We need a small air-driven swing-arm sprue picker for vertical injection presses of 30 to 100 tonnes. Customers still lift sprues out by hand with the gate open, and it holds up every cycle. The machine bolts flat beside the mould and reaches in from the side. It comes down on the sprue, grips it, lifts it clear, draws back and swings 90 degrees to drop it. Where a guard is in the way, we must be able to cut the swing to 65 degrees. The sprue also has to make a quarter turn so it lands flat. Plan on 300 a year.

It must carry 2 kg at the end of the arm, grip sprues 4 to 8 mm thick and tell the press whether it has one. Reach is at least 650 mm from the swing centre, drawing back at least 400 mm, with at least 100 mm of up and down stroke. Sprues sit 260 to 350 mm above the mounting face, depending on the mould; setting that by hand is fine. The pick should hold the mould open no longer than 2 seconds. Behind the machine there's an aisle, so with the arm in, nothing rigid may swing outside 650 mm from the centre. Headroom is 900 mm above the mounting face, and two people must lift it, so 30 kg at most. The platen has six 3/8-16 threads: two rows 100 mm apart, three per row at 40 mm pitch.

Customers have air at 5 to 7 bar and 230 V. The mould must never be able to close on the arm. If air or power fails, nothing may start moving, the arm must not sink, and an arm that's in must stay in. We have our own milling, turning, sheet metal, welding and assembly, and regular suppliers for castings, forgings, mouldings, extrusions, gears, grinding, heat treatment, coating, printing, circuit boards and the usual catalogue parts.

## Design

**What the arm has to carry**

The worst case is the arm fully out with 2 kg in the jaws. If I put the middle of the jaws at 739 mm from the swing axis, the load alone tips the machine with 2 × 9.81 × 0.739 = 14.5 N m. Arm and gripper bring that to about 25 N m by estimate.

Two seconds for the pick sets the speeds. With a 450 mm arm stroke at 1,350 mm/s, a 120 mm kick at 400 mm/s and 0.1 s to grip, the motions add up to 0.33 + 0.3 + 0.1 + 0.3 + 0.33 = 1.4 s, before starts and stops.

**One beam or a telescope**

A two-stage arm would have a shorter tail, but needs a second guide and a drive between the stages. A single beam 697 mm long, drawn fully back, has its tail 583 mm behind the axis. The aisle allows 650, so the single beam wins.

It is a 34 x 25 extrusion in 6063 under a size 15 rail, running in two fixed runners. At 300 a year a die is reasonable, because one section gives the hose duct, four screw ports and a T-slot for the end stop. Bare, it has a second moment of about 37,000 mm⁴; 2.4 kg at 710 mm from the front runner bends it about 1 mm. The rail stiffens it further.

The arm cylinder is 25 bore: 245 N out, 206 N back at 0.5 MPa. Its 460 stroke leaves 5 mm at each end, so two M20 absorbers stop the arm before the piston meets a cap. At 0.7 MPa the one that ends the outward stroke takes 4.7 J of motion (5.2 kg at 1.35 m/s) plus 344 N × 30 mm, 15 J in all.

**Kick and height on the same rods**

For the vertical stroke I could use a column with a linear rail, but the kick cylinder's holder would then need a runner and a rail clamp of its own. Two 16 mm hardened rods, 140 apart, do both jobs. The carriage runs on them in four sealed ball bushings, and a crossbar carrying the kick cylinder clamps wherever it is set. Half of 25 N m on one rod gives 12.5 N m / 402 mm³ = 31 MPa.

Carriage, arm, gripper and load weigh about 8 kg, or 80 N. A 16 bore with a 6 mm rod lifts only 86 N. A 20 bore with an 8 mm rod lifts 132 N, so I take that. The end bridge is bowed forward so the cylinder can rise past it. Two extruded side rails close the frame.

A collar clamped on one rod meets the lower absorber. A pin beneath it limits how low it can be set, to keep the cable chain above the valve gear.

**Swinging without play at the jaws**

A rotary actuator would have to share the shaft's axis, in the space under the frame where I want the bearings. The base plate has to run on behind the shaft for the platen screws anyway, so a plain cylinder can lie along it and work a 68 mm crank.

With the arm in and a load held, the swinging inertia is about 0.45 kg m² by estimate. Reaching 120 deg/s in 0.1 s takes 9 N m. The weakest start is back from the drop, where the cylinder pulls on a lever of 49 mm. A 40 bore with a 16 mm rod gives 528 N × 0.049 m = 26 N m there, which leaves plenty for friction and the conduit's drag.

The crank is let into the root block, and at the mould the same block meets an adjustable absorber. Drive torque therefore never crosses the shaft's key, and at the mould no play in the clevis or crank reaches the jaws. The block meets the absorber on an arc, 6 degrees off square over its 10 mm stroke, so it must be a side-load type. The cylinder's rear pivot sits in a slot with 30 mm of adjustment; set fully back, it cuts the swing to 61 degrees.

The shaft runs in two 6205 bearings 33 mm apart: 25 N m / 0.033 m = 0.76 kN each. At 0.7 MPa the swing cylinder's 880 N acts 74.5 mm above the lower one and adds 880 × 74.5 / 33 = 2.0 kN to the upper. That makes 2.7 kN. Stopping the arm, 5.2 kg × 30.4 m/s² = 158 N up to 452 mm above the lower bearing, adds 2.2 kN: 4.9 kN in all, against a static rating near 7.8 kN.

**Wrist and jaws**

Two 18 mm rack pistons turn a 20-tooth pinion of module 0.8. Each pushes 127 N at 8 mm radius, 1.0 N m. The housing bores' floors stop the quarter turn.

In the gripper a 20 bore piston drives a 20 degree wedge between rollers on the finger tails. Each roller gets 157 / (2 sin 20°) = 230 N at a 13 mm lever, and the grip point lies 28 mm from the pivot, so each jaw presses with about 105 N after the return spring. Pointed teeth bite into the sprue.

The piston's position also tells whether a sprue is held. Between 3 and 9 mm sprues it moves about 2 mm either side of the middle. Shut on nothing, it goes 3.9 mm past the middle. A magnetic sensor with a 5 mm window tells these apart.

**How the pieces are made**

At this volume I avoid casting patterns and mould tools.

- **Blocks that need aligned bores** (carriage, root block, crossbar, wrist and gripper) are milled from 6061. Bores that must be parallel are cut in one set-up.
- **Base plate, boss and tail plate** are mild steel. They don't move, so their mass costs no speed.
- **Covers** are 1.5 mm sheet, laser cut and bent. Brackets are 3 mm, the lock bracket 4 and the swing stop bracket 6, all bent at a radius equal to their thickness.
- **Shaft, pivot post and pins** are turned. Fingers are heat-treated 42CrMo4; rollers and wedge faces are hardened and ground.

The swing, kick, arm and lock cylinders, absorbers, guide, bushings, valves, chain and power supply are bought.

**Air, wiring and failure**

Every motion valve has two coils and stays put without current, so a stop switches no move on. A soft-start and dump valve vents the cylinders. A pilot-operated check valve holds the kick up. The air it traps stays in when the dump valve vents, so a button on it lets that air out by hand before service, with the arm propped. A spring-driven pin drops ahead of the retracted arm's end plate. A ramp on that plate lets an arm pushed back by hand latch too.

The mould-close signal is wired through relays: it passes only with the arm back or swung to the drop.

Tubes and leads for kick, arm, wrist and gripper run in one conduit to the carriage; those for wrist and gripper go on through a 16-link chain into the beam. A galvanised bulkhead separates the power supply, relay board, fuse and mains switch from the swing cylinder and its tubes.

**Assembly and service**

The boss goes on the plate, then the spindle, built with its bearings, is lowered in. Root block and rods follow, then the swing drive, control box and covers. The finished carriage slides down the rods; wrist, gripper, crossbar, bridge and rails come last. With the frame swung to the drop, the drive cover lifts off to reach the platen screws, leaving the swing stop untouched. With the lid off, the board's sockets are reached from behind.

**Check against the brief**

- Reach 739 mm, draw-back 450 mm, vertical stroke 120 mm: met, against 650, 400 and 100 mm.
- Picking height, 260 to 350 mm: met, 250 to 364 mm with full kick. The crossbar moves 210 mm, but its lower part leaves only a shortened kick.
- Swing 90 degrees, reducible to 61 (65 asked); quarter turn of the sprue: met.
- Tail radius 584 mm, at the corner of the arm's stop block, of 650 allowed: met. The flexible conduit bows out further.
- Height: met, 806 of 900 mm with the crossbar at its highest.
- Mass: about 26 of 30 kg by estimate, to be weighed.
- Platen pattern, air and 230 V supply: met, with six 10.5 mm holes at 40 x 100 mm, drives sized at 5 bar and a 230 V power supply.
- Pick within 2 s: 1.4 s of motion, or 1.6 s if the arm must be slowed for the grip, to be tested.
- Sprues of 4 to 8 mm, gripped and sensed: met by geometry, as the sensor's window covers 3 to 9 mm. Telling the press, through controller and relays, is to be tested.
- 2 kg payload: the drives carry it, the grip is to be tested. Stopping the arm at 30.4 m/s² pulls 61 N on the sprue, 64 N with its weight, which needs a friction value of 0.30 or the teeth's bite. Unless the test shows that the teeth hold with margin, the arm's flow controls must slow it to 0.95 m/s: that halves the 61 N and brings the pick to about 1.6 s of motion. The wrist turns 2 kg only if its centre lies within about 50 mm of the axis, less friction. The buyer must still say how far off it can lie; beyond 50 mm, the racks need a larger bore.
- Mould interlock and no starting on power failure: provided for in the circuit, to be tested on the press. But one reed switch alone reports the arm back, and one the drop; if either sticks, the mould could close on the arm. Each needs a second, monitored switch, not yet in the model. For jaws and wrist, the demand that nothing starts moving is missed: without air, only seal friction holds them, so the jaws could drop 2 kg and an off-centre sprue could turn the wrist. Before release, the gripper's closing line and both wrist lines must get pilot-operated check valves with a hand release, like the kick's. Where they fit has to be worked out: each needs the opposite line led through its pilot, and the tubes must still follow the quarter turn. The model doesn't have these three valves.
- Arm not sinking, and staying in: check valve and lock pin do this, to be tested.

A weak spot I accept: one turn of the swing absorber moves the jaws 12 mm, so aiming needs a light hand. Two others stay open. Without air, the swing has no brake, and an arm caught outside is free until pushed back: both cylinders need check valves too, which aren't drawn. With the collar at its lowest and the arm back, the chain clears the highest flow-control knob by only 2 mm, less its sag: the collar's stop pin must stand up to 10 mm higher, which still allows picking at 260 mm.

design.py (build123d, millimetres) builds the pieces and their assembly, and ends with product, the parts list, where each made piece names the folder of its shop programs. Its other words: bodies: what moves as one, the first standing still; joins: how the copies of a body hold; joints: a tree, each at 0 in the pose drawn; stops: copies that meet at the end of a range; loops: pins that close a linkage; couples: gears, screws, belts and cables; followers: pushed along until they touch; springs: their two ends; cables: drawn only; order: each copy with the way it comes from, and how far; show: about six seconds of the product at work; stands: false if it is held, hung or bolted down; mounted: what a wall, door or bench holds; in_place: wound, tied or threaded where it sits; yearly: how many are made in a year; spec: the ratings, loads, sizes and flows of such a product; turn: leaves its place by turning; drives: what moves each axis; tools: tool points with their payload. Part 1 of 4:

FILE: design.py
"""Pneumatic swing-arm sprue picker for a vertical injection press: swing, kick, arm, wrist and gripper."""

import math
from collections import namedtuple
from functools import cache
from itertools import accumulate

from build123d import *


# The origin lies on the swing axis. Sizes of all that swings are in the frame's axes: x along the arm, y across it.
X, Y, Z = Vector(1, 0, 0), Vector(0, 1, 0), Vector(0, 0, 1)
ORIGIN = (0, 0, 0)
SIDES = (-1, 1)

# Axes
SWING_POSE, SWING_RANGE = -42, 90  # at the mould, the arm points along the base plate
KICK_STROKE, KICK_UP = 120, 10
HEIGHT_RANGE = 210  # the crossbar is set by hand
ARM_STROKE, ARM_OUT = 450, 330
WRIST_POSE, WRIST_RANGE = -15, 90
JAW_OPEN = 22
LOCK_STROKE, LOCK_SPRING_N = 10, 10
AIR_MPA = 0.5

# Threads and fasteners
PITCH = {3: 0.5, 4: 0.7, 5: 0.8, 6: 1, 8: 1.25, 10: 1.5, 12: 1.75}
FINE = 1.5
CLEAR = {3: 3.4, 4: 4.5, 5: 5.5, 6: 6.6, 8: 9}
COUNTERBORE = {3: 6, 4: 7.5, 5: 9, 6: 11, 8: 14}
COUNTERSINK = {3: 6.75, 4: 9, 8: 18}  # ISO 10642
CAP_HEAD = {3: (5.5, 2.5), 4: (7, 3), 5: (8.5, 4), 6: (10, 5), 8: (13, 6)}  # ISO 4762: head, key
BUTTON_KEY = {3: 2, 4: 2.5, 5: 3, 8: 5}
NUT_FLATS = {3: 5.5, 4: 7, 8: 13, 10: 16, 12: 18, 14: 21, 22: 27}
G18, G14 = 9.7, 13.2  # ISO 228 G1/8, G1/4
PORT_THREADS = {5: ("M5", 0.8), G18: ("G1/8", 0.907), G14: ("G1/4", 1.337)}
LEAD_IN, PRESS, SLIP = 0.5, 0.02, 0.03  # a bore for a bought pin, rod or ring is so much under or over its size
SHEET, BRACKET, LOCK_T, STOP_T = 1.5, 3, 4, 6  # covers, brackets, those of lock and swing stop; each is bent at a radius of its thickness

# Base plate and swing bearing
PLATE_X, PLATE_W, PLATE_T = (-280, 100), 130, 18
MOUNT_HOLES = [(-220 + 40 * k, 50 * s) for k in range(3) for s in SIDES]  # platen pattern for six 3/8-16 cap screws
MOUNT_D = 10.5
JACK_SCREWS = [(18, 56 * s) for s in SIDES]
BOSS_D, BOSS_H = 85, 58
SPIGOT_D, SPIGOT_H, BOSS_THROAT = 50, 5, 44
BOSS_PCD, RETAINER_PCD = 70, 61
RETAINER_D, RETAINER_T = 72, 4
MAIN_BEARING = (25, 52, 15, 33.6)  # 6205: bore, outside, width, inner ring
BEARING_Z = (25, 58)
SHAFT_D, BEARING_D, BEARING_W = MAIN_BEARING[:3]
SPACER_H = BEARING_Z[1] - BEARING_Z[0] - BEARING_W
COLLAR_D, COLLAR_Z = 30, BEARING_Z[1] + BEARING_W
SHAFT_Z = (15, 134.5)
KEY_W, KEY_H, KEY_L, KEY_DEPTH, KEY_Z, KEY_ANGLE = 8, 7, 22, 4, 107, -45  # DIN 6885 A
KEYWAY_TO, KEYWAY_W = 15.8, 8.04
WASHER_D, WASHER_T, WASHER_Z = 32, 5, 121

# Covers and control box
COVER_X, COVER_H = (-280, -116), 133
COVER_SCOOP = 126  # about the swing axis: the top clears the side rail
COVER_SCREW_X, COVER_SCREW_Z = (-255, -193, -131), 7
COVER_SCREWS = [(x, -1) for x in COVER_SCREW_X] + [(x, 1) for x in COVER_SCREW_X[::2]]
BOX_X, BOX_Z, BOX_BACK = (-383, -281), (8, 134.5), 135
BOX_Y = PLATE_W / 2 + SHEET
LID_TOP_SCREWS = [(-371, -22), (-371, 56)]
LID_BACK_SCREW = (-290, 32)
DSUB_AT, DSUB_SCREWS, JACK_POST_H = (-324, 98), 47, 5  # DB-25 panel cut-out
INLET_AT, SPARE_AT = (-364, 29), (-339, 29)
LEAD_HOLE, TUBE_HOLE, LEAD_GROMMET, TUBE_GROMMET = (112, 110), (50, 87), (16, 11), (20, 16)  # in the end wall
ROOF_Z, ROOF_X, ROOF_Y = 132, -462, (-70, 58)
ROOF_SCREWS = [(-45, 120), (48, 120)]
FLAP_ANGLE, FLAP_L, FLAP_Y, FLAP_W, FLAP_HOLE = 55, 50, 20, 50, 27
CONDUIT_D, CONDUIT_THREAD = 28, 32
FILTER_AT, FILTER_PORT_Z, FILTER_W = (-436, -50), 102, 38
THROTTLE_AT, RISER_AT, ROOF_HOLE = (-400, 8), (-409, -36), 8.5
MANIFOLD_T, MANIFOLD_L, MANIFOLD_H, MANIFOLD_AT = 20, 92, 56, (12, 46)
MANIFOLD_SCREWS = [(42 * s, 23 * t) for t in SIDES for s in SIDES]
MANIFOLD_PORTS = (-15, 0, 15)
VALVE_Y = [19 * (k - 1.5) for k in range(4)]  # grip, kick, arm, swing with wrist
VALVE_H, VALVE_PORT, VALVE_SCREWS, COIL_TOP = 28, 8, [(-5.5, -20), (5.5, 20)], 68
NIPPLE_L, CONNECTOR_L, DUMP_L, DUMP_Z, DUMP_INLET, DUMP_COIL = 8, 16, 40, (-22, 14), 30, 28  # the dump valve, behind the manifold

# Inside the control box: a bulkhead shuts the electrics off from the swing cylinder
TAIL_X, TAIL_Y, TAIL_T = (BOX_X[0] + SHEET, -228), (-36, PLATE_W / 2), 10
TAIL_TOP = PLATE_T + TAIL_T
TAIL_SCREWS = [(x, y) for x in (-268, -245) for y in (-22, 42)]
BOX_SCREW_X, EARTH_X = (-362, -322), -303
BULKHEAD_Z, BULKHEAD_FLANGE, BULKHEAD_TAB = (10, 132.5), 22, (15, 52)
BULKHEAD_SCREW_Y, BULKHEAD_SCREW_Z = 78, (30, 54, 118)  # the lower two also hold the dump valve
PRESS_ENTRY, SIGNAL_ENTRY = (-354, 45), (-312, 45)  # in the bulkhead
SUPPLY_AT, SUPPLY_SIZE, SUPPLY_SCREWS = (-336, 102), (78, 51, 28), (-27.5, 27.5)
FUSE_AT, SWITCH_AT, PANEL_THREAD = (90, 48), (114, 48), 12  # beside the drive cover
BOX_EARTH_AT = (112, 76)
BOARD_AT, BOARD_SIZE, BOARD_CORNER, BOARD_T, PILLAR_H = (-329, 94), (90, 74), 2, 1.6, 8
BOARD_HOLES = [(41 * s, 33 * t) for s in SIDES for t in SIDES]
VALVE_SOCKETS = [(37, 23 - 11.5 * k) for k in range(5)]  # the four valves, then the dump valve
SENSOR_SOCKETS = [(-33 + 8 * k, 32) for k in range(7)]
POWER_SOCKET, PENDANT_SOCKET, PRESS_SOCKET = (-29, -30), (-39, 3), (14, -32)

# Air cylinders: end caps are 27 long, ports lie 9 from the ends
Ram = namedtuple("Ram", "bore stroke outside length nose nose_l rod thread pitch thread_l")
SWING_RAM = Ram(40, 100, 46, 176, 30, 14, 16, 12, 1.25, 24)
KICK_RAM = Ram(20, 150, 25, 222, 22, 20, 8, 8, 1.25, 20)
ARM_RAM = Ram(25, 460, 30, 530, 22, 14, 10, 10, 1.25, 20)
END_CAP, PORT_IN, NOSE_NUT_H = 27, 9, 6
KICK_BANDS, ARM_BANDS = (62, 157), (464, 390)  # behind the front cap
SWING_BANDS, ARM_REED_BAND = (46, 142), 485
Absorber = namedtuple("Absorber", "thread pitch length cap_d cap_l")
KICK_ABSORBER = Absorber(10, 1, 76, 8.5, 9)
SWING_ABSORBER = Absorber(14, FINE, 86, 12, 8)
ARM_ABSORBER = Absorber(20, FINE, 116, 18, 16)
Fitting = namedtuple("Fitting", "thread tube height reach")
ELBOW_4, LONG_ELBOW_4 = Fitting(5, 4, 10, 15), Fitting(5, 4, 21, 15)
VALVE_ELBOW, LONG_VALVE_ELBOW = Fitting(G18, 4, 10, 15), Fitting(G18, 4, 21, 15)
ELBOW_6, LONG_ELBOW_6 = Fitting(G18, 6, 10, 17), Fitting(G18, 6, 23, 17)
PORT_ELBOW, MAIN_CONNECTOR, OUTLET_ELBOW = Fitting(G18, 6, 12, 18), Fitting(G18, 8, CONNECTOR_L, 0), Fitting(G14, 8, 23, 18)
TALL_PORT_ELBOW, KICK_THROTTLE = Fitting(G18, 6, 18, 18), Fitting(G18, 4, 9, 14)
PILOT_OFFSET, PILOT_L, IN_LINE_L, COUPLING_L = 11, 24, 32, 20

# Swing drive
RAM_Z, PIVOT, PIVOT_SLOT = 107, (-322, 0), 30
EYE_BORE, EYE_R, EYE_W, EYE_L = 12, 12, 20, 14  # the swing cylinder's own rear eye
POST_D, POST_FOOT, POST_NECK = 24, (36, 8), (12.3, 18, 5)
CRANK_PIN, CRANK_EYE, CRANK_T, CRANK_Y, CRANK_FOOT = (-56, 39), 12, 10.5, (24, 60), 12
CRANK_SCREWS = [(54, 121), (44, RAM_Z)]
CLEVIS_L, CLEVIS_W, CLEVIS_PIN, CRANK_BUSH = 48, 24, 12, 14  # ISO 8140, M12 x 1.25
SWING_STOP_Y, SWING_STOP_X, SWING_STOP_H, SWING_STOP_FLANGE = 89, -76, 28, 38
STOP_BOLT_X, STOP_SPACER, STOP_FOOT = (-195, -155), 3, 12

# Kick frame
ROOT_Z, BRIDGE_Z, CROSSBAR_Z = (89, 129), (600, 622), (352, 367)
RAIL_DEPTH, RAIL_Y, RAIL_WALL, RAIL_CHAMFER = 34, (96, 119), 3, 7
RAIL_SCREW_Z = (97, 122, 611)
BAR_T = 28
HUB_R = 24
SHIPPING_SCREWS, ROOT_SCREW_SUNK = [(-54, 121), (-30, 121)], 6.5
BOW_CENTRE, BOW_R = -23, (38, 59)
ROD_D, ROD_Y, ROD_Z, ROD_WEB = 16, 70, (107, 607), 6
CROSSBAR_L, CLAMP_Y, SLIT = 184, 85, 1.5
UPPER_STOP_Y, LOWER_STOP_Y = 24, 95
ANVIL_D, ANVIL_L, ANVIL_Y, ANVIL_TOP = 6, 24, 88, 140
COLLAR_PIN_AT, COLLAR_PIN_L = (-8.5, 80), 60  # behind the far rod: it keeps the chain above the control box
STOP_COLLAR_D, STOP_COLLAR_Z, STOP_COLLAR_EAR, STOP_COLLAR_SCREW = 28, (190, 202), 16, -13

# Carriage
CARRIAGE_Z, CARRIAGE_X, HOUSING_R, LUG_T = (231, 316), (-28, 19), 19, 12
BUSHING_D, BUSHING_L = 24, 30  # KH1630-PP, one at each end of each housing
SADDLE_L, SADDLE_Y, SADDLE_Z = 104, (-22, 34), (292, 304)
TUNNEL_W, WEB_Z, NOTCH = 36, (240, 245), (-28, 286)
ARM_RAM_AT = (-36, 261)
MOUNT_SIZE, MOUNT_SCREWS, MOUNT_RECESS = (34, 35, 40), [(13 * s, 15.5 * t) for s in SIDES for t in SIDES], 26
MOUNT_SIDE_HOLES, MOUNT_NOTCH = [(22, 9 * s) for s in SIDES], 16
ARM_STOP_AT, ARM_STOP_NUT = (36, 262), (32, 6)  # DIN 70852 nuts, for a hook spanner
JUNCTION_AT, JUNCTION_LINES, JUNCTION_L, JUNCTION_H = (27, 10), (10, 0, -10), 34, 13
JUNCTION_SCREWS = [(20, 10 * s) for s in SIDES]
HOSE_WEB_Y, HOSE_FLANGE_X, HOSE_AT, HOSE_FLANGE_H = -52, -86, (-81, 259), 44
HOSE_SCREWS = [(-71, 251), (-71, 267)]
HOSE_SLOT, TIE_WINDOW = 8, (8, 5, 4)
LOCK_Y, LOCK_SIZE, LOCK_PORT, LOCK_PIN, LOCK_PLAY = 63, (25, 26), (5, -9), 6, 1.5
LOCK_SCREWS, LOCK_FOOT_SCREWS = [(8, -8), (-8, 8)], [(26, 285), (45, 285)]
LOCK_RAMP, LOCK_RAMP_ANGLE = 5, 30  # on the end plate

# Arm
BEAM_X, BEAM_W, BEAM_Z = (-253, 444), 34, (243, 268)
BEAM_MID = sum(BEAM_Z) / 2
BEAM_PORT_Y, BEAM_PORT_Z, BEAM_FLOOR = 13, (247, 264), 5
BEAM_WINDOWS, BEAM_WINDOW, BEAM_WINDOW_Y = (-22, 421), (36, 14), -0.5
GUIDE_X, GUIDE_W, GUIDE_H = (-198, 442), 15, 12.5  # size 15 low profile rail
GUIDE_SCREW_X = [GUIDE_X[0] + 20 + 60 * k for k in range(11)]
RUNNER_X, RUNNER_HOLES = (-29, 29), [(13 * s, 13 * t) for s in SIDES for t in SIDES]
GREASE_PORT = (28.5, 0, 18.5)  # each runner is greased through a nipple in its outer end cap
STOP_X, STOP_SCREWS, STOP_REACH, STOP_SOLE = (-12, 42), (9, 18, 27, 36), 30, 7  # from its face; the sole lies ahead, which keeps the arm's tail short
SLOT_LIP, SLOT_NUT = 2, (8, 4)
CHAIN_Z, CHAIN_H, CHAIN_PITCH, CHAIN_BEND = (197, 232), 15, 29, 45
CHAIN_START, CHAIN_CONNECTOR, CHAIN_RUNS, CHAIN_SCREW_IN, CHAIN_SCREW_Z = -116, 38, (5, 7), 14, (207, 222)
CHAIN_LINKS, CHAIN_IDLE = sum(CHAIN_RUNS) + 180 // CHAIN_BEND, 2  # the first links never reach the bend
END_PLATE_T, END_PLATE_Y, END_PLATE_Z = 10, (-54, 50), (241, 287)
FLOAT_L, FLOAT_SCREWS = 42, [(11 * s, 11 * t) for s in SIDES for t in SIDES]

# Wrist
WRIST_Z, WRIST_T, WRIST_Y, WRIST_H = 264, 24, (-20, 30), 46
MODULE, TEETH, PRESSURE_ANGLE, BACKLASH = 0.8, 20, 20, 0.06
RACK_BORE, RACK_AT, RACK_L, RACK_FLAT, RACK_GAPS, RACK_GROOVE = 18, (10.5, 12), 32, 24, 9, 26.7
CHAMBER_D, CHAMBER_L = 18, 18.5
PINION_D, PINION_X, PINION_FLAT = 10, (-6, 39), 3.5
BUSH_D, BUSH_L, BUSH_FLANGE = 12, 5, 1
PINION_FACE = (BUSH_FLANGE + 0.1, CHAMBER_L - 0.1)
CAP_T, GASKET_T, CAP_SCREW_X, AIR_WAY = 10, 0.5, (6, 18), 2.5

# Gripper
GRIP_L, GRIP_W, GRIP_H = 63, 26, 34
CLAMP_L, CLAMP_H, CLAMP_STEP, CLAMP_SCREW_Z = 10, 38, 0.5 - PINION_FLAT, 12.5
SHAFT_SEAT, CLAMP_NOTCH = 14.5, (WRIST_T + BUSH_FLANGE, WRIST_T + BUSH_FLANGE + CLAMP_L + 0.2)
GRIP_BORE, GRIP_FLOOR, GRIP_PORTS, BLANK_X = 20, 17, (20, 48), 14
SENSOR_Z, SENSOR_W, SENSOR_L, SENSOR_X = -10, 3, 22, (20, 58)
GLAND_L, GLAND_COLLAR, WEDGE_ROD, PISTON_L, MAGNET_Z = 12, (21.9, 2), 8, 19, (15, 18)
SEAL_GROOVE, SEAL_DEPTH = 2.6, 1.7  # for 2 mm cord
BODY_L, BODY_H, BODY_BLOCK, BODY_NOSE = 57, 38, 31, (10, 9)
BODY_SCREWS = [(4.5, 13.5 * s) for s in SIDES]
CHEEK_SCREWS = [(x, 15 * s) for x in (15, 27) for s in SIDES]
CHEEK_DIMPLES = [(40, 0, 10), (8, -7, 6), (8, 7, 6)]
JAW_PIVOT, JAW_PIN, JAW_W, JAW_L, JAW_T = (49, 7), 4, 16, 36, 7
JAW_FACE, JAW_POINT, SPRUES = 0.2 - JAW_PIVOT[1], 28, (3, 9)
JAW_GROOVES, CROSS_GROOVES, SERRATION = [16 + 2 * k for k in range(10)], [2 * k for k in range(-3, 4)], 0.8  # they leave pointed teeth
ROLLER_AT, ROLLER_D, ROLLER_W, ROLLER_PIN, FORK_FLOOR = (-13, 3.2), 8, 5.8, 3, -8
WEDGE_ANGLE, WEDGE_D, WEDGE_TIP = 20, 14.4, 2
SPRING_AT, SPRING_SEAT, SPRING_D, SPRING_WIRE, SPRING_COILS, SPRING_FREE = (7.5, 1), 6, 5, 0.45, 14, 23


def sin(degrees):
    return math.sin(math.radians(degrees))


def cos(degrees):
    return math.cos(math.radians(degrees))


def tan(degrees):
    return math.tan(math.radians(degrees))


def aim(at, axis, side=None):
    """The place at a point with z along axis and x along side."""
    return Plane(origin=at, x_dir=side, z_dir=axis).location


def spot(place, *point):
    return (place * Pos(*point)).position


def way(place, direction):
    return spot(place, *direction) - place.position


def bolt_circle(diameter, z, start=45):
    return [(diameter / 2 * cos(start + 90 * k), diameter / 2 * sin(start + 90 * k), z) for k in range(4)]


def chain_turns(arm):
    """The angle at each of the cable chain's pins, with the arm moved so far: the bend rolls half that way."""
    start = CHAIN_RUNS[0] - arm / 2 / CHAIN_PITCH
    swept = [(max(k - start, 0) ** 2 - max(k - start - 180 / CHAIN_BEND, 0) ** 2) / 2 for k in range(-1, CHAIN_LINKS + 2)]
    return [CHAIN_BEND * (a - 2 * b + c) for a, b, c in zip(swept, swept[1:], swept[2:])]


def swing_link(swing):
    """The cylinder's line from its pivot to the crank pin, with the frame swung so far."""
    return spot(Rot(0, 0, SWING_POSE + swing), *CRANK_PIN, RAM_Z) - Vector(*PIVOT, RAM_Z)


# Places and sizes that follow
FRAME = Rot(0, 0, SWING_POSE)
DROP, MOULD = -SWING_RANGE - SWING_POSE, -SWING_POSE
PIN_AT = spot(FRAME, *CRANK_PIN, RAM_Z)
RAM_SPAN = swing_link(0).length
SWIVEL = aim((*PIVOT, RAM_Z), Z, swing_link(0))
SWING_LEVER = min(abs(swing_link(end).normalized().cross(Vector(*PIVOT)).Z) for end in (DROP, MOULD))
SWING_OUT = SWING_RAM.stroke - swing_link(DROP).length + RAM_SPAN
SWING_FACE = EYE_L + SWING_RAM.length
SWING_SHOULDER = RAM_SPAN - CLEVIS_L - SWING_RAM.thread / 2
SWING_BARREL = SWIVEL * aim((SWING_FACE, 0, 0), X, -Y)
SWING_STOP = aim((-BAR_T / 2, SWING_STOP_Y, RAM_Z), X, Z)
STOP_BOLTS = [aim((x, PLATE_W / 2, PLATE_T / 2), Y) for x in STOP_BOLT_X]
KICK_FACE = CROSSBAR_Z[1] + NOSE_NUT_H + 1
KICK_BARREL = FRAME * aim((0, 0, KICK_FACE), -Z, -X)
KICK_REACH = KICK_FACE - SADDLE_Z[0] - 1 - KICK_RAM.thread_l
KICK_DOWN = KICK_STROKE - KICK_UP
ARM_FACE = CARRIAGE_X[1] + MOUNT_RECESS
ARM_BARREL = FRAME * aim((ARM_FACE, *ARM_RAM_AT), X, Z)
ARM_REACH = BEAM_X[1] - FLOAT_L - 7 - ARM_FACE
ARM_HOME = BEAM_X[1] - ARM_OUT
ARM_STOP = FRAME * Pos(BEAM_X[0] + 1 - STOP_X[0], BEAM_W / 2, BEAM_MID)
ARM_END = BEAM_X[0] + 1 - STOP_X[0] + ARM_STROKE - ARM_OUT
LOCK_X = ARM_HOME + END_PLATE_T + LOCK_PLAY + LOCK_PIN / 2
LOCK = FRAME * aim((LOCK_X, LOCK_Y, ARM_STOP_AT[1]), -Y, Z)
MANIFOLD = Pos(BOX_X[0], *MANIFOLD_AT)
FLAP = Pos(ROOF_X, FLAP_Y, ROOF_Z + BRACKET) * Rot(0, -FLAP_ANGLE, 0) * Pos(-FLAP_HOLE, 0, 0)
HOSE_END = FRAME * aim((HOSE_FLANGE_X, *HOSE_AT), -X, Z)
DUMP = MANIFOLD * Pos(0, MANIFOLD_L / 2 + NIPPLE_L, 0)
TUBE_ENTRY = aim((BOX_X[0], *TUBE_HOLE), -X, Y)
LEAD_ENTRIES = [aim((BOX_X[0], *LEAD_HOLE), -X, Y), aim((SIGNAL_ENTRY[0], PLATE_W / 2, SIGNAL_ENTRY[1]), -Y, X)]
GLANDS = [aim((x, y, z), -Y, Z) for (x, z), y in ((INLET_AT, -BOX_Y), (PRESS_ENTRY, PLATE_W / 2))]
BOARD = aim((BOARD_AT[0], BOX_Y + PILLAR_H, BOARD_AT[1]), Y, -X)
SUPPLY = Pos(*SUPPLY_AT, BOX_Z[0] + SHEET)
FUSE, SWITCH = (aim((BOX_X[1], *at), X, Y) for at in (FUSE_AT, SWITCH_AT))
EARTHS = [aim((EARTH_X, BOX_Y, PLATE_T + TAIL_T / 2), Y, X), aim((TAIL_X[0], *BOX_EARTH_AT), X, Y)]
CHAIN_Y = (HOSE_WEB_Y + CHAIN_H / 2, HOSE_WEB_Y + CHAIN_H / 2 + CHAIN_PITCH / sin(CHAIN_BEND / 2))
CHAIN_ENDS = (CHAIN_START, CHAIN_START + (CHAIN_RUNS[1] - CHAIN_RUNS[0]) * CHAIN_PITCH)
CHAIN_TURNS = chain_turns(0)
LINKS = list(accumulate(CHAIN_TURNS[1:], lambda place, turn: place * Pos(CHAIN_PITCH, 0, 0) * Rot(0, 0, turn),
                        initial=FRAME * aim((CHAIN_START - CHAIN_CONNECTOR, CHAIN_Y[0], sum(CHAIN_Z) / 2), -Z, -X)))
CHAIN_WEB_Y = CHAIN_Y[1] + CHAIN_H / 2
WRIST = FRAME * Pos(BEAM_X[1] + END_PLATE_T, 0, WRIST_Z)
WRIST_ENDS = (-WRIST_RANGE - WRIST_POSE, -WRIST_POSE)
HAND = WRIST * Pos(WRIST_T + BUSH_FLANGE + 0.1, 0, 0) * Rot(WRIST_POSE, 0, 0)
HEAD = HAND * Pos(GRIP_L, 0, 0)
FINGERS = [HEAD * Rot(turn, 0, 0) * Pos(JAW_PIVOT[0], 0, JAW_PIVOT[1]) * Rot(0, -JAW_OPEN, 0) for turn in (0, 180)]
JAW_SLOT = JAW_W + 0.2
SPRING_L = 2 * (JAW_PIVOT[1] + SPRING_AT[1])
PITCH_R, TOOTH_PITCH = MODULE * TEETH / 2, math.pi * MODULE
RACK_END = -6 * TOOTH_PITCH
RACKS = [WRIST * aim((RACK_AT[0], RACK_END + PITCH_R * math.radians(turn), s * RACK_AT[1]), Y, -s * Z)
         for s, turn in ((1, -WRIST_POSE), (-1, WRIST_RANGE + WRIST_POSE))]


def wedge_apex(opening):
    """Where the wedge's two faces would meet in the gripper body, with the jaws open by this angle."""
    roller = Vector(*JAW_PIVOT) + Vector(*ROLLER_AT).rotate(Axis.Z, opening)
    return roller.X + (roller.Y - ROLLER_D / 2 / cos(WEDGE_ANGLE)) / tan(WEDGE_ANGLE)


GRIP_STROKE = wedge_apex(0) - wedge_apex(JAW_OPEN)
WEDGE_L = GRIP_L + wedge_apex(JAW_OPEN) - WEDGE_TIP / 2 / tan(WEDGE_ANGLE) - GRIP_FLOOR - PISTON_L
WEDGE_HEEL = WEDGE_L - (WEDGE_D - WEDGE_TIP) / 2 / tan(WEDGE_ANGLE)
GRIP_HELD = wedge_apex(math.degrees(math.asin((sum(SPRUES) / 4 - JAW_PIVOT[1] - JAW_FACE) / JAW_POINT))) - wedge_apex(JAW_OPEN)  # on a middling sprue


def rail_screws(z, sides=SIDES, sunk=0):
    """Point and outward direction of the screws in the side rails' chamfers."""
    middle = RAIL_CHAMFER / 2
    normals = [(s, t, Vector(s, t, 0).normalized()) for t in sides for s in SIDES]
    return [(Vector(s * (RAIL_DEPTH / 2 - middle), t * (RAIL_Y[1] - middle), z) - out * sunk, out) for s, t, out in normals]


def ports(ram):
    """A cylinder's front and rear port, in its own coordinates."""
    return [(ram.outside / 2 - 1, 0, z) for z in (-PORT_IN, PORT_IN - ram.length)]


# Features, for use inside BuildPart

def block(xs, ys, zs, mode=Mode.ADD):
    with Locations((min(xs), min(ys), min(zs))):
        Box(*(abs(b - a) for a, b in (xs, ys, zs)), align=Align.MIN, mode=mode)


def across(width, middle=0):
    return middle - width / 2, middle + width / 2


def round_bar(at, axis, d, length, mode=Mode.ADD):
    with Locations(aim(at, axis)):
        Cylinder(d / 2, length, align=(Align.CENTER, Align.CENTER, Align.MIN), mode=mode)


def hexagon(flats, z0, z1, mode=Mode.ADD):
    with BuildSketch(Plane.XY.offset(z0)) as section:
        RegularPolygon(flats / 2, 6, major_radius=False)
    extrude(section.sketch, z1 - z0, mode=mode)


def turned(profile, at=ORIGIN, axis=Z, mode=Mode.ADD):
    """A body of revolution through (diameter, height) corners."""
    with BuildSketch(Plane(aim(at, axis) * Plane.XZ.location)) as half:
        Polygon(*[(d / 2, h) for d, h in profile], align=None)
    revolve(half.sketch, Axis(at, axis), mode=mode)


def outline(*corners):
    """A face through (x, y) corners; a third number rounds that corner."""
    with BuildSketch(mode=Mode.PRIVATE) as face:
        Polygon(*[c[:2] for c in corners], align=None)
        for x, y, radius in (c for c in corners if len(c) == 3):
            fillet(face.vertices().sort_by_distance((x, y, 0))[0], radius)
    return face.sketch


def rounded(xs, ys, radius):
    return outline((xs[0], ys[0], radius), (xs[1], ys[0], radius), (xs[1], ys[1], radius), (xs[0], ys[1], radius))


def lobes(*circles):
    """The face inside tangents drawn anticlockwise round (x, y, radius) circles; radius 0 is a corner."""
    tangents, edges = [], []
    for (*a, ra), (*b, rb) in zip(circles, circles[1:] + circles[:1]):
        span = Vector(*b) - Vector(*a)
        out = span.normalized().rotate(Axis.Z, -math.degrees(math.acos((ra - rb) / span.length)))
        tangents.append((Vector(*a) + out * ra, Vector(*b) + out * rb))
    for (start, end), (following, _) in zip(tangents, tangents[1:] + tangents[:1]):
        edges.append(Edge.make_line(start, end))
        if (following - end).length > 1e-6:
            edges.append(Edge.make_tangent_arc(end, end - start, following))
    return Face(Wire(edges))


def folded(thickness, *corners):
    """The section of a sheet whose outside runs anticlockwise through these corners."""
    points = [Vector(*c) for c in corners]
    inward = [(b - a).normalized().rotate(Axis.Z, 90) for a, b in zip(points, points[1:])]
    mitres = [(a + b) / (1 + a.dot(b)) for a, b in zip(inward[:1] + inward, inward + inward[-1:])]
    inner = [tuple(p + m * thickness)[:2] for p, m in zip(points, mitres)][::-1]
    return outline(corners[0], *[(*c, 2 * thickness) for c in corners[1:-1]], corners[-1],
                   inner[0], *[(*c, thickness) for c in inner[1:-1]], inner[-1])


def prism(face, axis, span, mode=Mode.ADD):
    """Extrudes a face, drawn in (y, z), (x, z) or (x, y), along X, Y or Z over span."""
    plane = Plane.YZ if axis == X else Plane.XZ if axis == Y else Plane.XY
    extrude(Pos(axis * span[0]) * plane.location * face, span[1] - span[0], dir=axis, mode=mode)


def drill_point(d, depth):
    return [(d, depth), (0, depth + d / 2 / tan(59))]


def drilled(spots, axis, d, depth, blind=False):
    for at in spots:
        turned([(0, 0), (d, 0), *(drill_point(d, depth) if blind else [(d, depth), (0, depth)])], at, axis, Mode.SUBTRACT)


def tapped(spots, axis, d, depth):
    """Blind threads, drilled three pitches deeper."""
    core = round(d - PITCH[d] + 0.01, 1)
    for at in spots:
        turned([(0, 0), (d, 0), (d, depth), (core, depth), *drill_point(core, depth + 3 * PITCH[d])], at, axis, Mode.SUBTRACT)


def counterbored(spots, axis, screw, sunk, depth):
    drilled(spots, axis, COUNTERBORE[screw], sunk)
    drilled(spots, axis, CLEAR[screw], depth)


def countersunk(spots, axis, screw, depth):
    head, hole = COUNTERSINK[screw], CLEAR[screw]
    for at in spots:
        turned([(0, 0), (head, 0), (hole, (head - hole) / 2), (hole, depth), (0, depth)], at, axis, Mode.SUBTRACT)


def seat(spots, axis, d, depth):
    """Fitted bores with a lead-in."""
    for at in spots:
        turned([(0, 0), (d + 2 * LEAD_IN, 0), (d, LEAD_IN), (d, depth), (0, depth)], at, axis, Mode.SUBTRACT)


def ring(bore, outside, z0, z1, edge=0, mode=Mode.ADD):
    rim = [(outside - 2 * edge, z0), (outside, z0 + edge), (outside, z1 - edge), (outside - 2 * edge, z1)] if edge else [(outside, z0), (outside, z1)]
    turned([(bore, z0), *rim, (bore, z1)], mode=mode)


# Base and swing bearing

def make_base_plate():
    with BuildPart() as plate:
        near, far = across(PLATE_W)
        prism(outline((PLATE_X[0], near), (PLATE_X[1], near, 3), (PLATE_X[1], far, 3), (PLATE_X[0], far)), Z, (0, PLATE_T))
        seat([(0, 0, PLATE_T)], -Z, SPIGOT_D, PLATE_T)
        counterbored(bolt_circle(BOSS_PCD, 0), Z, 8, PLATE_T / 2, PLATE_T)
        drilled([(*at, 0) for at in MOUNT_HOLES], Z, MOUNT_D, PLATE_T)
        drilled([(*at, 0) for at in JACK_SCREWS + TAIL_SCREWS], Z, 8, PLATE_T)
        for x, s in COVER_SCREWS:
            tapped([(x, s * PLATE_W / 2, COVER_SCREW_Z)], -s * Y, 5, 11)
        tapped([at.position for at in STOP_BOLTS], -Y, 8, 14)
    return plate.part


def make_swing_boss():
    shoulder, recess = BEARING_Z[0] - PLATE_T, COLLAR_Z - PLATE_T
    spigot = SPIGOT_D - 0.05
    with BuildPart() as boss:
        turned([(BOSS_THROAT, -SPIGOT_H), (spigot - 1, -SPIGOT_H), (spigot, LEAD_IN - SPIGOT_H), (spigot, 0), (BOSS_D, 0),
                (BOSS_D, BOSS_H - 1), (BOSS_D - 2, BOSS_H), (BOSS_THROAT, BOSS_H)])
        seat([(0, 0, BOSS_H)], -Z, RETAINER_D + 0.3, BOSS_H - recess)
        seat([(0, 0, recess)], -Z, BEARING_D, recess - shoulder)
        tapped(bolt_circle(BOSS_PCD, 0), Z, 8, 14)
        tapped(bolt_circle(RETAINER_PCD, recess), -Z, 4, 10)
    return boss.part


def make_swing_shaft():
    """Its origin is on the plate's underside. M25 x 1.5 below the journals, M8 above the hub's seat."""
    foot, top = SHAFT_Z
    hub, end = SHAFT_D - 0.03, WASHER_Z - 0.5
    with BuildPart() as shaft:
        turned([(0, foot), (SHAFT_D - 2.4, foot), (SHAFT_D, foot + 1.2), (SHAFT_D, COLLAR_Z), (COLLAR_D, COLLAR_Z), (COLLAR_D, ROOT_Z[0]),
                (hub, ROOT_Z[0]), (hub, end - 1), (hub - 2, end), (8, end), (8, top - 1), (6, top), (0, top)])
        ring(22.7, COLLAR_D, BEARING_Z[0] - 1, BEARING_Z[0] + 2, mode=Mode.SUBTRACT)
        ring(6.2, 10, end, end + 2.5, mode=Mode.SUBTRACT)
        with BuildSketch(Plane.YZ.offset(SHAFT_D / 2 - KEY_DEPTH)):
            with Locations((0, KEY_Z)):
                SlotOverall(KEY_L, KEY_W, rotation=90)
        extrude(amount=KEY_H, mode=Mode.SUBTRACT)
    return shaft.part


def make_inner_spacer():
    with BuildPart() as spacer:
        ring(SHAFT_D + 0.2, 31, 0, SPACER_H, 0.3)
    return spacer.part


def make_outer_spacer():
    with BuildPart() as spacer:
        ring(45, BEARING_D - 0.2, 0, SPACER_H, LEAD_IN)
    return spacer.part


def make_bearing_retainer():
    with BuildPart() as retainer:
        ring(COLLAR_D + 1, RETAINER_D, 0, RETAINER_T, LEAD_IN)
        drilled([ORIGIN], Z, 45, 1)
        countersunk(bolt_circle(RETAINER_PCD, RETAINER_T), -Z, 4, RETAINER_T)
    return retainer.part


def make_shaft_washer():
    with BuildPart() as washer:
        ring(8.5, WASHER_D, 0, WASHER_T, LEAD_IN)
    return washer.part


# Swing drive

def make_tail_plate():
    """Carries the cylinder's pivot in a slot, and the control box."""
    with BuildPart() as plate:
        prism(rounded(TAIL_X, TAIL_Y, 2), Z, (0, TAIL_T))
        with BuildSketch():
            with Locations((PIVOT[0] - PIVOT_SLOT / 2, PIVOT[1])):
                SlotOverall(PIVOT_SLOT + POST_NECK[1] + 0.6, POST_NECK[0] + 0.4)
        extrude(amount=TAIL_T, mode=Mode.SUBTRACT)
        countersunk([(*at, TAIL_T) for at in TAIL_SCREWS], -Z, 8, TAIL_T)
        tapped([(TAIL_X[0], MANIFOLD_AT[0] + y, TAIL_T / 2) for y, _ in MANIFOLD_SCREWS[:2]], X, 4, 10)
        tapped([(x, TAIL_Y[1], TAIL_T / 2) for x in (*BOX_SCREW_X, EARTH_X)], -Y, 4, 10)
    return plate.part


def make_pivot_post():
    """An oblong neck and M12 through the slot, a journal for the cylinder's eye, M8 on top."""
    journal, low = EYE_BORE - 0.04, RAM_Z - EYE_W / 2 - TAIL_TOP
    high = low + EYE_W + 0.2
    foot, height = POST_FOOT
    with BuildPart() as post:
        turned([(0, -25), (9.6, -25), (12, -23.8), (12, 0), (foot, 0), (foot, height), (POST_D, height), (POST_D, low - 2), (POST_D - 4, low),
                (journal, low), (journal, high - LEAD_IN), (journal - 1, high), (8, high), (8, high + 12), (6, high + 13), (0, high + 13)])
        with BuildSketch():
            SlotOverall(POST_NECK[1], POST_NECK[0])
        extrude(amount=-POST_NECK[2])
        ring(9.5, 14, -POST_NECK[2] - 4, -POST_NECK[2], mode=Mode.SUBTRACT)
        ring(6.2, 8.5, high, high + 2, mode=Mode.SUBTRACT)
    return post.part


def make_stop_bracket():
    """Stands on the plate's far edge, and holds the absorber against which the root block ends its swing to the mould."""
    near, (low, high) = PLATE_W / 2 + STOP_SPACER, across(SWING_STOP_H, RAM_Z)
    heel, toe = STOP_BOLT_X[0] - STOP_FOOT, STOP_BOLT_X[1] + STOP_FOOT
    neck = COVER_X[1] - 4
    with BuildPart() as bracket:
        prism(folded(STOP_T, (neck, near), (SWING_STOP_X, near), (SWING_STOP_X, near + SWING_STOP_FLANGE)), Z, (low, high))
        prism(outline((heel, 0.5, 3), (toe, 0.5, 3), (toe, PLATE_T + 10, 10), (neck - 8, low, 8), (neck, low), (neck, high), (toe - 20, high, 15), (heel, PLATE_T + 10, 15)),
              Y, (near, near + STOP_T))
        drilled([at.position for at in STOP_BOLTS], Y, CLEAR[8], STOP_SPACER + STOP_T)
        drilled([(SWING_STOP_X, SWING_STOP_Y, RAM_Z)], -X, SWING_ABSORBER.thread, STOP_T)
    return bracket.part


def make_crank():
    """Its foot is let into the root block's back."""
    back, (near, far) = -BAR_T / 2, across(CRANK_Y[1] - CRANK_Y[0] - 0.1, sum(CRANK_Y) / 2)
    with BuildPart() as crank:
        block((back, back + CRANK_FOOT), (near, far), (-CRANK_T / 2, ROOT_Z[1] - RAM_Z))
        prism(lobes((*CRANK_PIN, CRANK_EYE), (back, near, 0), (back, far, 0)), Z, across(CRANK_T))
        seat([(*CRANK_PIN, CRANK_T / 2)], -Z, CRANK_BUSH, CRANK_T)
        (y, z), lower = CRANK_SCREWS
        drilled([(back, y, z - RAM_Z)], X, 6, CRANK_FOOT)
        tapped([(back + CRANK_FOOT, lower[0], 0)], -X, 6, CRANK_FOOT + 1)
    return crank.part


def make_clevis_pin():
    shank, end = CLEVIS_PIN - 0.05, -CLEVIS_W - 4
    with BuildPart() as pin:
        turned([(0, end), (shank - 2, end), (shank, end + 1), (shank, 0), (16, 0), (16, 2.5), (15, 3), (0, 3)])
        ring(9, 16, -CLEVIS_W - 1.35, -CLEVIS_W - 0.2, mode=Mode.SUBTRACT)  # DIN 6799 groove
    return pin.part


# Covers and control box

def make_drive_cover():
    with BuildPart() as cover:
        prism(folded(SHEET, (BOX_Y, 0), (BOX_Y, COVER_H), (-BOX_Y, COVER_H), (-BOX_Y, 0)), X, COVER_X)
        for x, s in COVER_SCREWS:
            drilled([(x, s * BOX_Y, COVER_SCREW_Z)], -s * Y, 6, SHEET)
        drilled([(0, 0, COVER_H)], -Z, 2 * COVER_SCOOP, SHEET)
        prism(rounded((STOP_BOLT_X[0] - 10, STOP_BOLT_X[1] + 10), (-PLATE_T, PLATE_T), 2), Y, (PLATE_W / 2, BOX_Y), Mode.SUBTRACT)
    return cover.part


def make_control_box():
    """An end wall with the near side, the floor and the lid's flange folded from it."""
    (end, mouth), (low, high) = BOX_X, BOX_Z
    relief = 3 * SHEET
    with BuildPart() as box:
        prism(folded(SHEET, (end, BOX_BACK), (end, -BOX_Y), (mouth, -BOX_Y)), Z, (low + relief, high - relief))
        prism(folded(SHEET, (end + 20, high), (end, high), (end, low), (mouth, low)), Y, (relief - BOX_Y, BOX_BACK))
        block(BOX_X, (BOX_BACK - SHEET, BOX_BACK), (high - relief, high), Mode.SUBTRACT)
        block((end + relief, mouth), (-PLATE_W / 2, -BOX_Y), (low, high))
        prism(rounded((PIVOT[0] - PIVOT_SLOT - 16, 0), across(32, PIVOT[1]), 10), Z, (low, low + SHEET), Mode.SUBTRACT)  # for the pivot's nut
        prism(rounded(across(41, DSUB_AT[0]), across(11, DSUB_AT[1]), 2), Y, (-BOX_Y, SHEET - BOX_Y), Mode.SUBTRACT)
        drilled([(x, -BOX_Y, DSUB_AT[1]) for x in across(DSUB_SCREWS, DSUB_AT[0])], Y, 3.2, SHEET)
        drilled([GLANDS[0].position], Y, 20.4, SHEET)
        drilled([(SPARE_AT[0], -BOX_Y, SPARE_AT[1])], Y, 16, SHEET)
        drilled([spot(SUPPLY, x, 0, 0) for x in SUPPLY_SCREWS], -Z, CLEAR[3], SHEET)
        drilled([EARTHS[1].position], -X, 4, SHEET)
        drilled([TUBE_ENTRY.position], X, TUBE_GROMMET[0], SHEET)
        drilled([LEAD_ENTRIES[0].position], X, LEAD_GROMMET[0], SHEET)
        drilled([spot(MANIFOLD, 0, *at) for at in MANIFOLD_SCREWS[:2]] + [(end, BULKHEAD_SCREW_Y, z) for z in BULKHEAD_SCREW_Z], X, CLEAR[4], SHEET)
        for place in box_nuts():
            drilled([place.position], way(place, -Z), 5.4, SHEET)
    return box.part


def box_nuts():
    """Clinch nuts on the box's inside, for the lid, the service bracket and the manifold."""
    return ([aim((*at, BOX_Z[1] - SHEET), -Z) for at in LID_TOP_SCREWS]
            + [aim((TAIL_X[0], *at), X) for at in ROOF_SCREWS] + [MANIFOLD * aim((SHEET, *at), X) for at in MANIFOLD_SCREWS[2:]])


def bulkhead_nuts():
    """Clinch nuts for the box's end wall and the lid's back."""
    return ([aim((TAIL_X[0] + SHEET, BULKHEAD_SCREW_Y, z), X) for z in BULKHEAD_SCREW_Z]
            + [aim((LID_BACK_SCREW[0], BOX_BACK - SHEET, LID_BACK_SCREW[1]), -Y)])


def make_bulkhead():
    """Two walls of the electrics' compartment, which box and lid close. It carries the relay board."""
    (low, high), (tab, tab_top), end, mouth, wall = BULKHEAD_Z, BULKHEAD_TAB, TAIL_X[0], BOX_X[1], PLATE_W / 2
    relief = 3 * SHEET
    with BuildPart() as bulkhead:
        prism(folded(SHEET, (end, wall + BULKHEAD_FLANGE), (end, wall), (mouth, wall), (mouth, BOX_BACK), (mouth - tab, BOX_BACK)), Z, BULKHEAD_Z)
        for zs in ((low, low + 2), (high - 2, high)):
            block((end, end + relief), (wall, BOX_BACK), zs, Mode.SUBTRACT)
        block((mouth - tab, mouth), (BOX_BACK - relief, BOX_BACK), (tab_top, high), Mode.SUBTRACT)
        block((mouth - SHEET, mouth), (BOX_BACK - relief, BOX_BACK - 0.5), (tab_top + SHEET, high))
        drilled([(x, wall, PLATE_T + TAIL_T / 2) for x in (*BOX_SCREW_X, EARTH_X)], Y, CLEAR[4], SHEET)
        drilled([spot(BOARD, *at, -PILLAR_H) for at in BOARD_HOLES], -Y, CLEAR[3], SHEET)
        drilled([GLANDS[1].position], Y, 20.4, SHEET)
        drilled([LEAD_ENTRIES[1].position], Y, LEAD_GROMMET[0], SHEET)
        drilled([FUSE.position, SWITCH.position], -X, PANEL_THREAD + 0.4, SHEET)
        for place in bulkhead_nuts():
            drilled([place.position], way(place, -Z), 5.4, SHEET)
    return bulkhead.part


def make_box_lid():
    """Top and back in one: with it off, every socket on the board is reached straight from behind."""
    top, back = BOX_Z[1] + SHEET, BOX_BACK + SHEET
    with BuildPart() as lid:
        prism(folded(SHEET, (back, BOX_Z[0]), (back, top), (-BOX_Y, top)), X, BOX_X)
        drilled([(*at, top) for at in LID_TOP_SCREWS], -Z, 5, SHEET)
        drilled([(LID_BACK_SCREW[0], back, LID_BACK_SCREW[1])], -Y, 5, SHEET)
    return lid.part


def make_service_bracket():
    """A roof over the valves that carries the filter regulator and the conduit."""
    top = ROOF_Z + BRACKET
    tip = (ROOF_X - FLAP_L * cos(FLAP_ANGLE), top - FLAP_L * sin(FLAP_ANGLE))
    with BuildPart() as bracket:
        prism(folded(BRACKET, (BOX_X[0], top - 22), (BOX_X[0], top), (ROOF_X, top), tip), Y, ROOF_Y)
        for ys in zip(ROOF_Y, across(FLAP_W, FLAP_Y)):
            block((tip[0], ROOF_X + 5), ys, (0, top), Mode.SUBTRACT)
        drilled([FLAP.position], way(FLAP, -Z), CONDUIT_THREAD + 0.5, BRACKET)
        drilled([(*FILTER_AT, top)], -Z, 30.5, BRACKET)
        drilled([(*THROTTLE_AT, top), (*RISER_AT, top)], -Z, ROOF_HOLE, BRACKET)
        drilled([(BOX_X[0], *at) for at in ROOF_SCREWS], -X, CLEAR[4], BRACKET)
    return bracket.part


def make_relay_board():
    with BuildPart() as board:
        prism(rounded(across(BOARD_SIZE[0]), across(BOARD_SIZE[1]), BOARD_CORNER), Z, (0, BOARD_T))
        drilled([(*at, 0) for at in BOARD_HOLES], Z, 3.2, BOARD_T)
    return board.part


# Kick frame

def frame_bar():
    """The outline of root block and bridge, whose ends fit inside the side rails."""
    x, y = BAR_T / 2, RAIL_Y[1] - RAIL_WALL - 0.5
    cut = x + y - (RAIL_DEPTH / 2 + RAIL_Y[1] - RAIL_CHAMFER - RAIL_WALL * math.sqrt(2))
    end = [(x, y - cut), (x - cut, y), (cut - x, y), (-x, y - cut)]
    return outline(*end, *[(-a, -b) for a, b in end])


def make_root_block():
    low, high = ROOT_Z
    height, front = high - low, BAR_T / 2
    with BuildPart() as root:
        with BuildSketch() as plan:
            add(frame_bar())
            Circle(HUB_R)
            for s, blend in ((-1, 8), (1, 15)):
                fillet([v for v in plan.vertices() if abs(v.Y) < HUB_R and abs(v.X - s * front) < 0.01], blend)
        extrude(amount=height)
        seat([ORIGIN], Z, SHAFT_D, height)
        drilled([(0, 0, height)], -Z, WASHER_D + 1, high - WASHER_Z)
        with Locations(Rot(0, 0, KEY_ANGLE)):
            Box(KEYWAY_TO, KEYWAY_W, height, align=(Align.MIN, Align.CENTER, Align.MIN), mode=Mode.SUBTRACT)
        drilled([(0, 0, KEY_Z + 2 - low)], X.rotate(Axis.Z, KEY_ANGLE), 6, HUB_R + 2)
        seat([(0, s * ROD_Y, height) for s in SIDES], -Z, ROD_D, high - ROD_Z[0])
        counterbored([(0, s * ROD_Y, 0) for s in SIDES], Z, 8, ROD_Z[0] - ROD_WEB - low, height)
        block((-front, CRANK_FOOT - front), CRANK_Y, (0, height), Mode.SUBTRACT)
        counterbored([(front + 1, y, z - low) for y, z in CRANK_SCREWS], -X, 6, ROOT_SCREW_SUNK + 1, BAR_T)
        drilled([(front + 1, y, z - low) for y, z in SHIPPING_SCREWS], -X, COUNTERBORE[6], ROOT_SCREW_SUNK + 1)
        tapped([(front - ROOT_SCREW_SUNK, y, z - low) for y, z in SHIPPING_SCREWS], -X, 6, 14)
        pins = [(0, ANVIL_Y, height), (*COLLAR_PIN_AT, height)]
        seat(pins, -Z, ANVIL_D - PRESS, 1)
        drilled(pins, -Z, ANVIL_D - PRESS, high - ANVIL_TOP + ANVIL_L - 0.3, blind=True)
        for z in RAIL_SCREW_Z[:2]:
            for at, out in rail_screws(z - low, sunk=RAIL_WALL):
                tapped([at], -out, 5, 8.5)
    return root.part


def make_end_bridge():
    """Bowed forward, so that the kick cylinder passes it when the crossbar is raised."""
    low, high = BRIDGE_Z
    with BuildPart() as bridge:
        with BuildSketch() as plan:
            with Locations((BOW_CENTRE, 0)):
                Circle(BOW_R[1])
            split(bisect_by=Plane.YZ)
            add(frame_bar())
            with Locations((BOW_CENTRE, 0)):
                Circle(BOW_R[0], mode=Mode.SUBTRACT)
            for s, blend in ((1, 30), (-1, 6)):
                fillet([v for v in plan.vertices() if abs(v.Y) < BOW_R[1] and abs(v.X - s * BAR_T / 2) < 0.01], blend)
        extrude(amount=high - low)
        seat([(0, s * ROD_Y, 0) for s in SIDES], Z, ROD_D, ROD_Z[1] - low)
        counterbored([(0, s * ROD_Y, high - low) for s in SIDES], -Z, 8, high - ROD_Z[1] - ROD_WEB, high - low)
        for at, out in rail_screws(RAIL_SCREW_Z[2] - low, sunk=RAIL_WALL):
            tapped([at], -out, 5, 8.5)
    return bridge.part


def side_rail_section():
    x, (lip, back) = RAIL_DEPTH / 2, RAIL_Y
    slant = x + back - RAIL_CHAMFER - RAIL_WALL * math.sqrt(2)
    inside, floor = BAR_T / 2 + 0.2, back - RAIL_WALL
    half = [(slant - floor, floor), (inside, slant - inside), (inside, lip), (x, lip), (x, back - RAIL_CHAMFER), (x - RAIL_CHAMFER, back)]
    return outline(*half, *[(-a, b) for a, b in half[::-1]])


def make_side_rail():
    with BuildPart() as rail:
        prism(side_rail_section(), Z, (0, BRIDGE_Z[1] - ROOT_Z[0]))
        for z in RAIL_SCREW_Z:
            for at, out in rail_screws(z - ROOT_Z[0], [1]):
                drilled([at], -out, CLEAR[5], RAIL_WALL + 0.2)
    return rail.part


def make_guide_rod():
    length = ROD_Z[1] - ROD_Z[0]
    with BuildPart() as rod:
        ring(0, ROD_D, 0, length, 1)
        tapped([ORIGIN], Z, 8, 17)
        tapped([(0, 0, length)], -Z, 8, 17)
    return rod.part

def make_crossbar():
    """Clamps onto both rods by its slit ends."""
    height = CROSSBAR_Z[1] - CROSSBAR_Z[0]
    with BuildPart() as bar:
        prism(rounded(across(BAR_T), across(CROSSBAR_L), 1), Z, (0, height))
        drilled([ORIGIN], Z, KICK_RAM.nose, height)
        drilled([(0, UPPER_STOP_Y, 0)], Z, KICK_ABSORBER.thread, height)
        seat([(0, s * ROD_Y, 0) for s in SIDES], Z, ROD_D + SLIP, height)
        for s in SIDES:
            block(across(SLIT), (s * ROD_Y, s * CROSSBAR_L), (0, height), Mode.SUBTRACT)
            drilled([(0, s * CLAMP_Y, height / 2)], X, 6, BAR_T)
            drilled([(0, s * CLAMP_Y, height / 2)], -X, CLEAR[6], BAR_T)
    return bar.part


def make_stop_collar():
    """Clamps onto the far rod; the carriage's absorber lands on its lug."""
    height, lug = STOP_COLLAR_Z[1] - STOP_COLLAR_Z[0], LOWER_STOP_Y - ROD_Y
    with BuildPart() as collar:
        with BuildSketch() as plan:
            add(lobes((0, 0, STOP_COLLAR_D / 2), (0, lug, 7)))
            add(rounded((STOP_COLLAR_SCREW - 7, 0), across(STOP_COLLAR_EAR + 6), 2))
            fillet([v for v in plan.vertices() if abs(abs(v.Y) - STOP_COLLAR_EAR / 2 - 3) < 0.01 and v.X > -STOP_COLLAR_D / 2], 5.5)
        extrude(amount=height)
        seat([ORIGIN], Z, ROD_D + SLIP, height)
        block((-STOP_COLLAR_D, 0), across(SLIT), (0, height), Mode.SUBTRACT)
        drilled([(STOP_COLLAR_SCREW, 0, height / 2)], Y, 5, STOP_COLLAR_EAR)
        counterbored([(STOP_COLLAR_SCREW, -STOP_COLLAR_EAR, height / 2)], Y, 5, STOP_COLLAR_EAR / 2, STOP_COLLAR_EAR)
    return collar.part


# Carriage

def make_carriage():
    """Two bushing housings joined by a web, with a saddle over the arm's runners. Heights count from the plate's underside."""
    (back, front), (low, high) = CARRIAGE_X, CARRIAGE_Z
    inner, blend, (near, far) = ROD_Y - HOUSING_R, 10.5, SADDLE_Y
    wing = [(SADDLE_L / 2, near, 4), (SADDLE_L / 2, far, 4)]
    with BuildPart() as carriage:
        prism(lobes((0, -ROD_Y, HOUSING_R), (0, ROD_Y, HOUSING_R), (back + 6, ROD_Y, 6), (back + 6, -ROD_Y - 8, 6)), Z, CARRIAGE_Z)
        prism(lobes((0, ROD_Y, HOUSING_R), (0, LOWER_STOP_Y, 9), (back + 6, ROD_Y, 6)), Z, (low, low + LUG_T))
        prism(outline((front, -inner), (front, near, blend), *wing, (front, far, blend), (front, inner), (back, inner), (back, far, blend),
                      *[(-x, y, r) for x, y, r in wing[::-1]], (back, near, blend), (back, -inner)), Z, SADDLE_Z)
        block(across(SADDLE_L), (-inner, inner), (SADDLE_Z[1], high), Mode.SUBTRACT)
        block(across(SADDLE_L), (-inner, NOTCH[0]), (NOTCH[1], high), Mode.SUBTRACT)
        block(across(SADDLE_L), across(TUNNEL_W), (low, SADDLE_Z[0]), Mode.SUBTRACT)
        for s, z in zip(SIDES, WEB_Z):
            block(across(SADDLE_L), (0, s * inner), (low, z), Mode.SUBTRACT)
            seat([(0, s * ROD_Y, high)], -Z, BUSHING_D - PRESS, high - low)
            seat([(0, s * ROD_Y, low)], Z, BUSHING_D - PRESS, 1)
        drilled([(0, 0, SADDLE_Z[0])], Z, KICK_RAM.thread, 12)
        drilled([(0, LOWER_STOP_Y, low)], Z, KICK_ABSORBER.thread, LUG_T)
        counterbored([(x + a, b, SADDLE_Z[1]) for x in RUNNER_X for a, b in RUNNER_HOLES], -Z, 4, 4.5, 12)
        drilled([(back, *ARM_RAM_AT)], X, ARM_RAM.outside + 1, front - back)
        drilled([(back, *ARM_STOP_AT)], X, ARM_ABSORBER.thread, front - back)
        tapped([(front, ARM_RAM_AT[0] + y, ARM_RAM_AT[1] + z) for y, z in MOUNT_SCREWS], -X, 5, 13)
        tapped([(front, *at) for at in LOCK_FOOT_SCREWS], -X, 4, 10)
        tapped([(back, *at) for at in HOSE_SCREWS], X, 4, 9.5)
        drilled([(JUNCTION_AT[0] + x, JUNCTION_AT[1] + y, SADDLE_Z[1]) for x, y in JUNCTION_SCREWS], -Z, 3, 12)
    return carriage.part


def make_cylinder_mount():
    """The arm cylinder's nose passes through a plain hole, so that its front port is turned to the notch before its nut is tightened."""
    length, width, height = MOUNT_SIZE
    with BuildPart() as mount:
        prism(rounded(across(width), across(height), 1), X, (0, length))
        seat([ORIGIN], X, ARM_RAM.outside + 0.2, MOUNT_RECESS)
        drilled([ORIGIN], X, ARM_RAM.nose + 0.5, length)
        drilled([(0, *at) for at in MOUNT_SCREWS], X, CLEAR[5], length)
        prism(rounded((-10, MOUNT_RECESS - 0.5), across(MOUNT_NOTCH), 6), Z, (0, height), Mode.SUBTRACT)
        drilled([(x, -width / 2, z) for x, z in MOUNT_SIDE_HOLES], Y, 3, width / 2)
    return mount.part


def make_hose_bracket():
    """Holds the conduit's gland and the fixed end of the cable chain."""
    back, (y, z), web = CARRIAGE_X[0], HOSE_AT, (HOSE_WEB_Y - BRACKET, HOSE_WEB_Y)
    (low, high), tail, neck = across(HOSE_FLANGE_H, z), CHAIN_ENDS[0] - 28, HOSE_FLANGE_X + 6
    with BuildPart() as bracket:
        prism(folded(BRACKET, (back, y), (back, HOSE_WEB_Y), (HOSE_FLANGE_X, HOSE_WEB_Y), (HOSE_FLANGE_X, y - HOSE_FLANGE_H / 2)), Z, (low, high))
        prism(outline((tail, CHAIN_Z[0], 2), (neck + 4, CHAIN_Z[0], 2), (neck + 4, CHAIN_Z[1] - 6), (neck + 24, low), (neck, low),
                      (neck, CHAIN_Z[1], 2), (tail, CHAIN_Z[1], 2)), Y, web)
        prism(rounded((neck + 2, back - 8), (high - 9, high + 9), 4), Y, web, Mode.SUBTRACT)
        drilled([(HOSE_FLANGE_X, y, z)], X, CONDUIT_THREAD + 0.5, BRACKET)
        drilled([(back, *at) for at in HOSE_SCREWS], -X, CLEAR[4], BRACKET)
        with BuildSketch(Plane.XZ.offset(-HOSE_WEB_Y)):
            with Locations([(CHAIN_ENDS[0] - CHAIN_SCREW_IN, h) for h in CHAIN_SCREW_Z]):
                SlotOverall(HOSE_SLOT, CLEAR[4], rotation=90)
            with Locations((CHAIN_ENDS[0] - CHAIN_SCREW_IN - TIE_WINDOW[0], CHAIN_SCREW_Z[0])):
                RectangleRounded(*TIE_WINDOW[1:], 1)
        extrude(amount=BRACKET, mode=Mode.SUBTRACT)
    return bracket.part


def make_lock_bracket():
    """It arches over the absorber's nut, and leaves room below for a hook spanner."""
    front, z, end = CARRIAGE_X[1], ARM_STOP_AT[1], LOCK_X + 14
    top, arch = SADDLE_Z[0] - 2, z + 12
    with BuildPart() as bracket:
        prism(folded(LOCK_T, (front + 14, LOCK_Y), (front, LOCK_Y), (front, TUNNEL_W / 2 + 2)), Z, (arch, top))
        prism(outline((front + 14, arch), (front + 18, arch, 4), (front + 50, z - 14, 10), (end, z - 14, 2), (end, z + 14, 2), (front + 46, z + 14, 10),
                      (front + 18, top, 8), (front + 14, top)), Y, (LOCK_Y - LOCK_T, LOCK_Y))
        drilled([(front, *ARM_STOP_AT)], X, ARM_STOP_NUT[0] + 2, LOCK_T)
        drilled([(front, *at) for at in LOCK_FOOT_SCREWS], X, CLEAR[4], LOCK_T)
        drilled([(LOCK_X, LOCK_Y, z)], -Y, LOCK_PIN + 2, LOCK_T)
        drilled([(LOCK_X - b, LOCK_Y, z + a) for a, b in LOCK_SCREWS], -Y, CLEAR[4], LOCK_T)
    return bracket.part


# Arm

def beam_section():
    """Hollow for the hoses, with four screw ports and a T-slot for the stop."""
    side, floor = BEAM_W / 2, BEAM_Z[0] + BEAM_FLOOR - BEAM_MID
    with BuildSketch(mode=Mode.PRIVATE) as section:
        RectangleRounded(BEAM_W, BEAM_Z[1] - BEAM_Z[0], 1)
        add(outline((-9, floor, 1), (8, floor, 1), (8, 6, 1), (-9, 6, 1), (-9, 4, 0.5), (-14, 4, 1), (-14, -4, 1), (-9, -4, 1)), mode=Mode.SUBTRACT)
        add(rounded((side - SLOT_LIP - 5, side - SLOT_LIP), across(SLOT_NUT[0] + 0.6), 0.4), mode=Mode.SUBTRACT)
        with Locations((side, 0)):
            Rectangle(3 * SLOT_LIP, 4.5, mode=Mode.SUBTRACT)
        with Locations([(s * BEAM_PORT_Y, z - BEAM_MID) for s in SIDES for z in BEAM_PORT_Z]):
            Circle(3.3 / 2, mode=Mode.SUBTRACT)
    return section.sketch
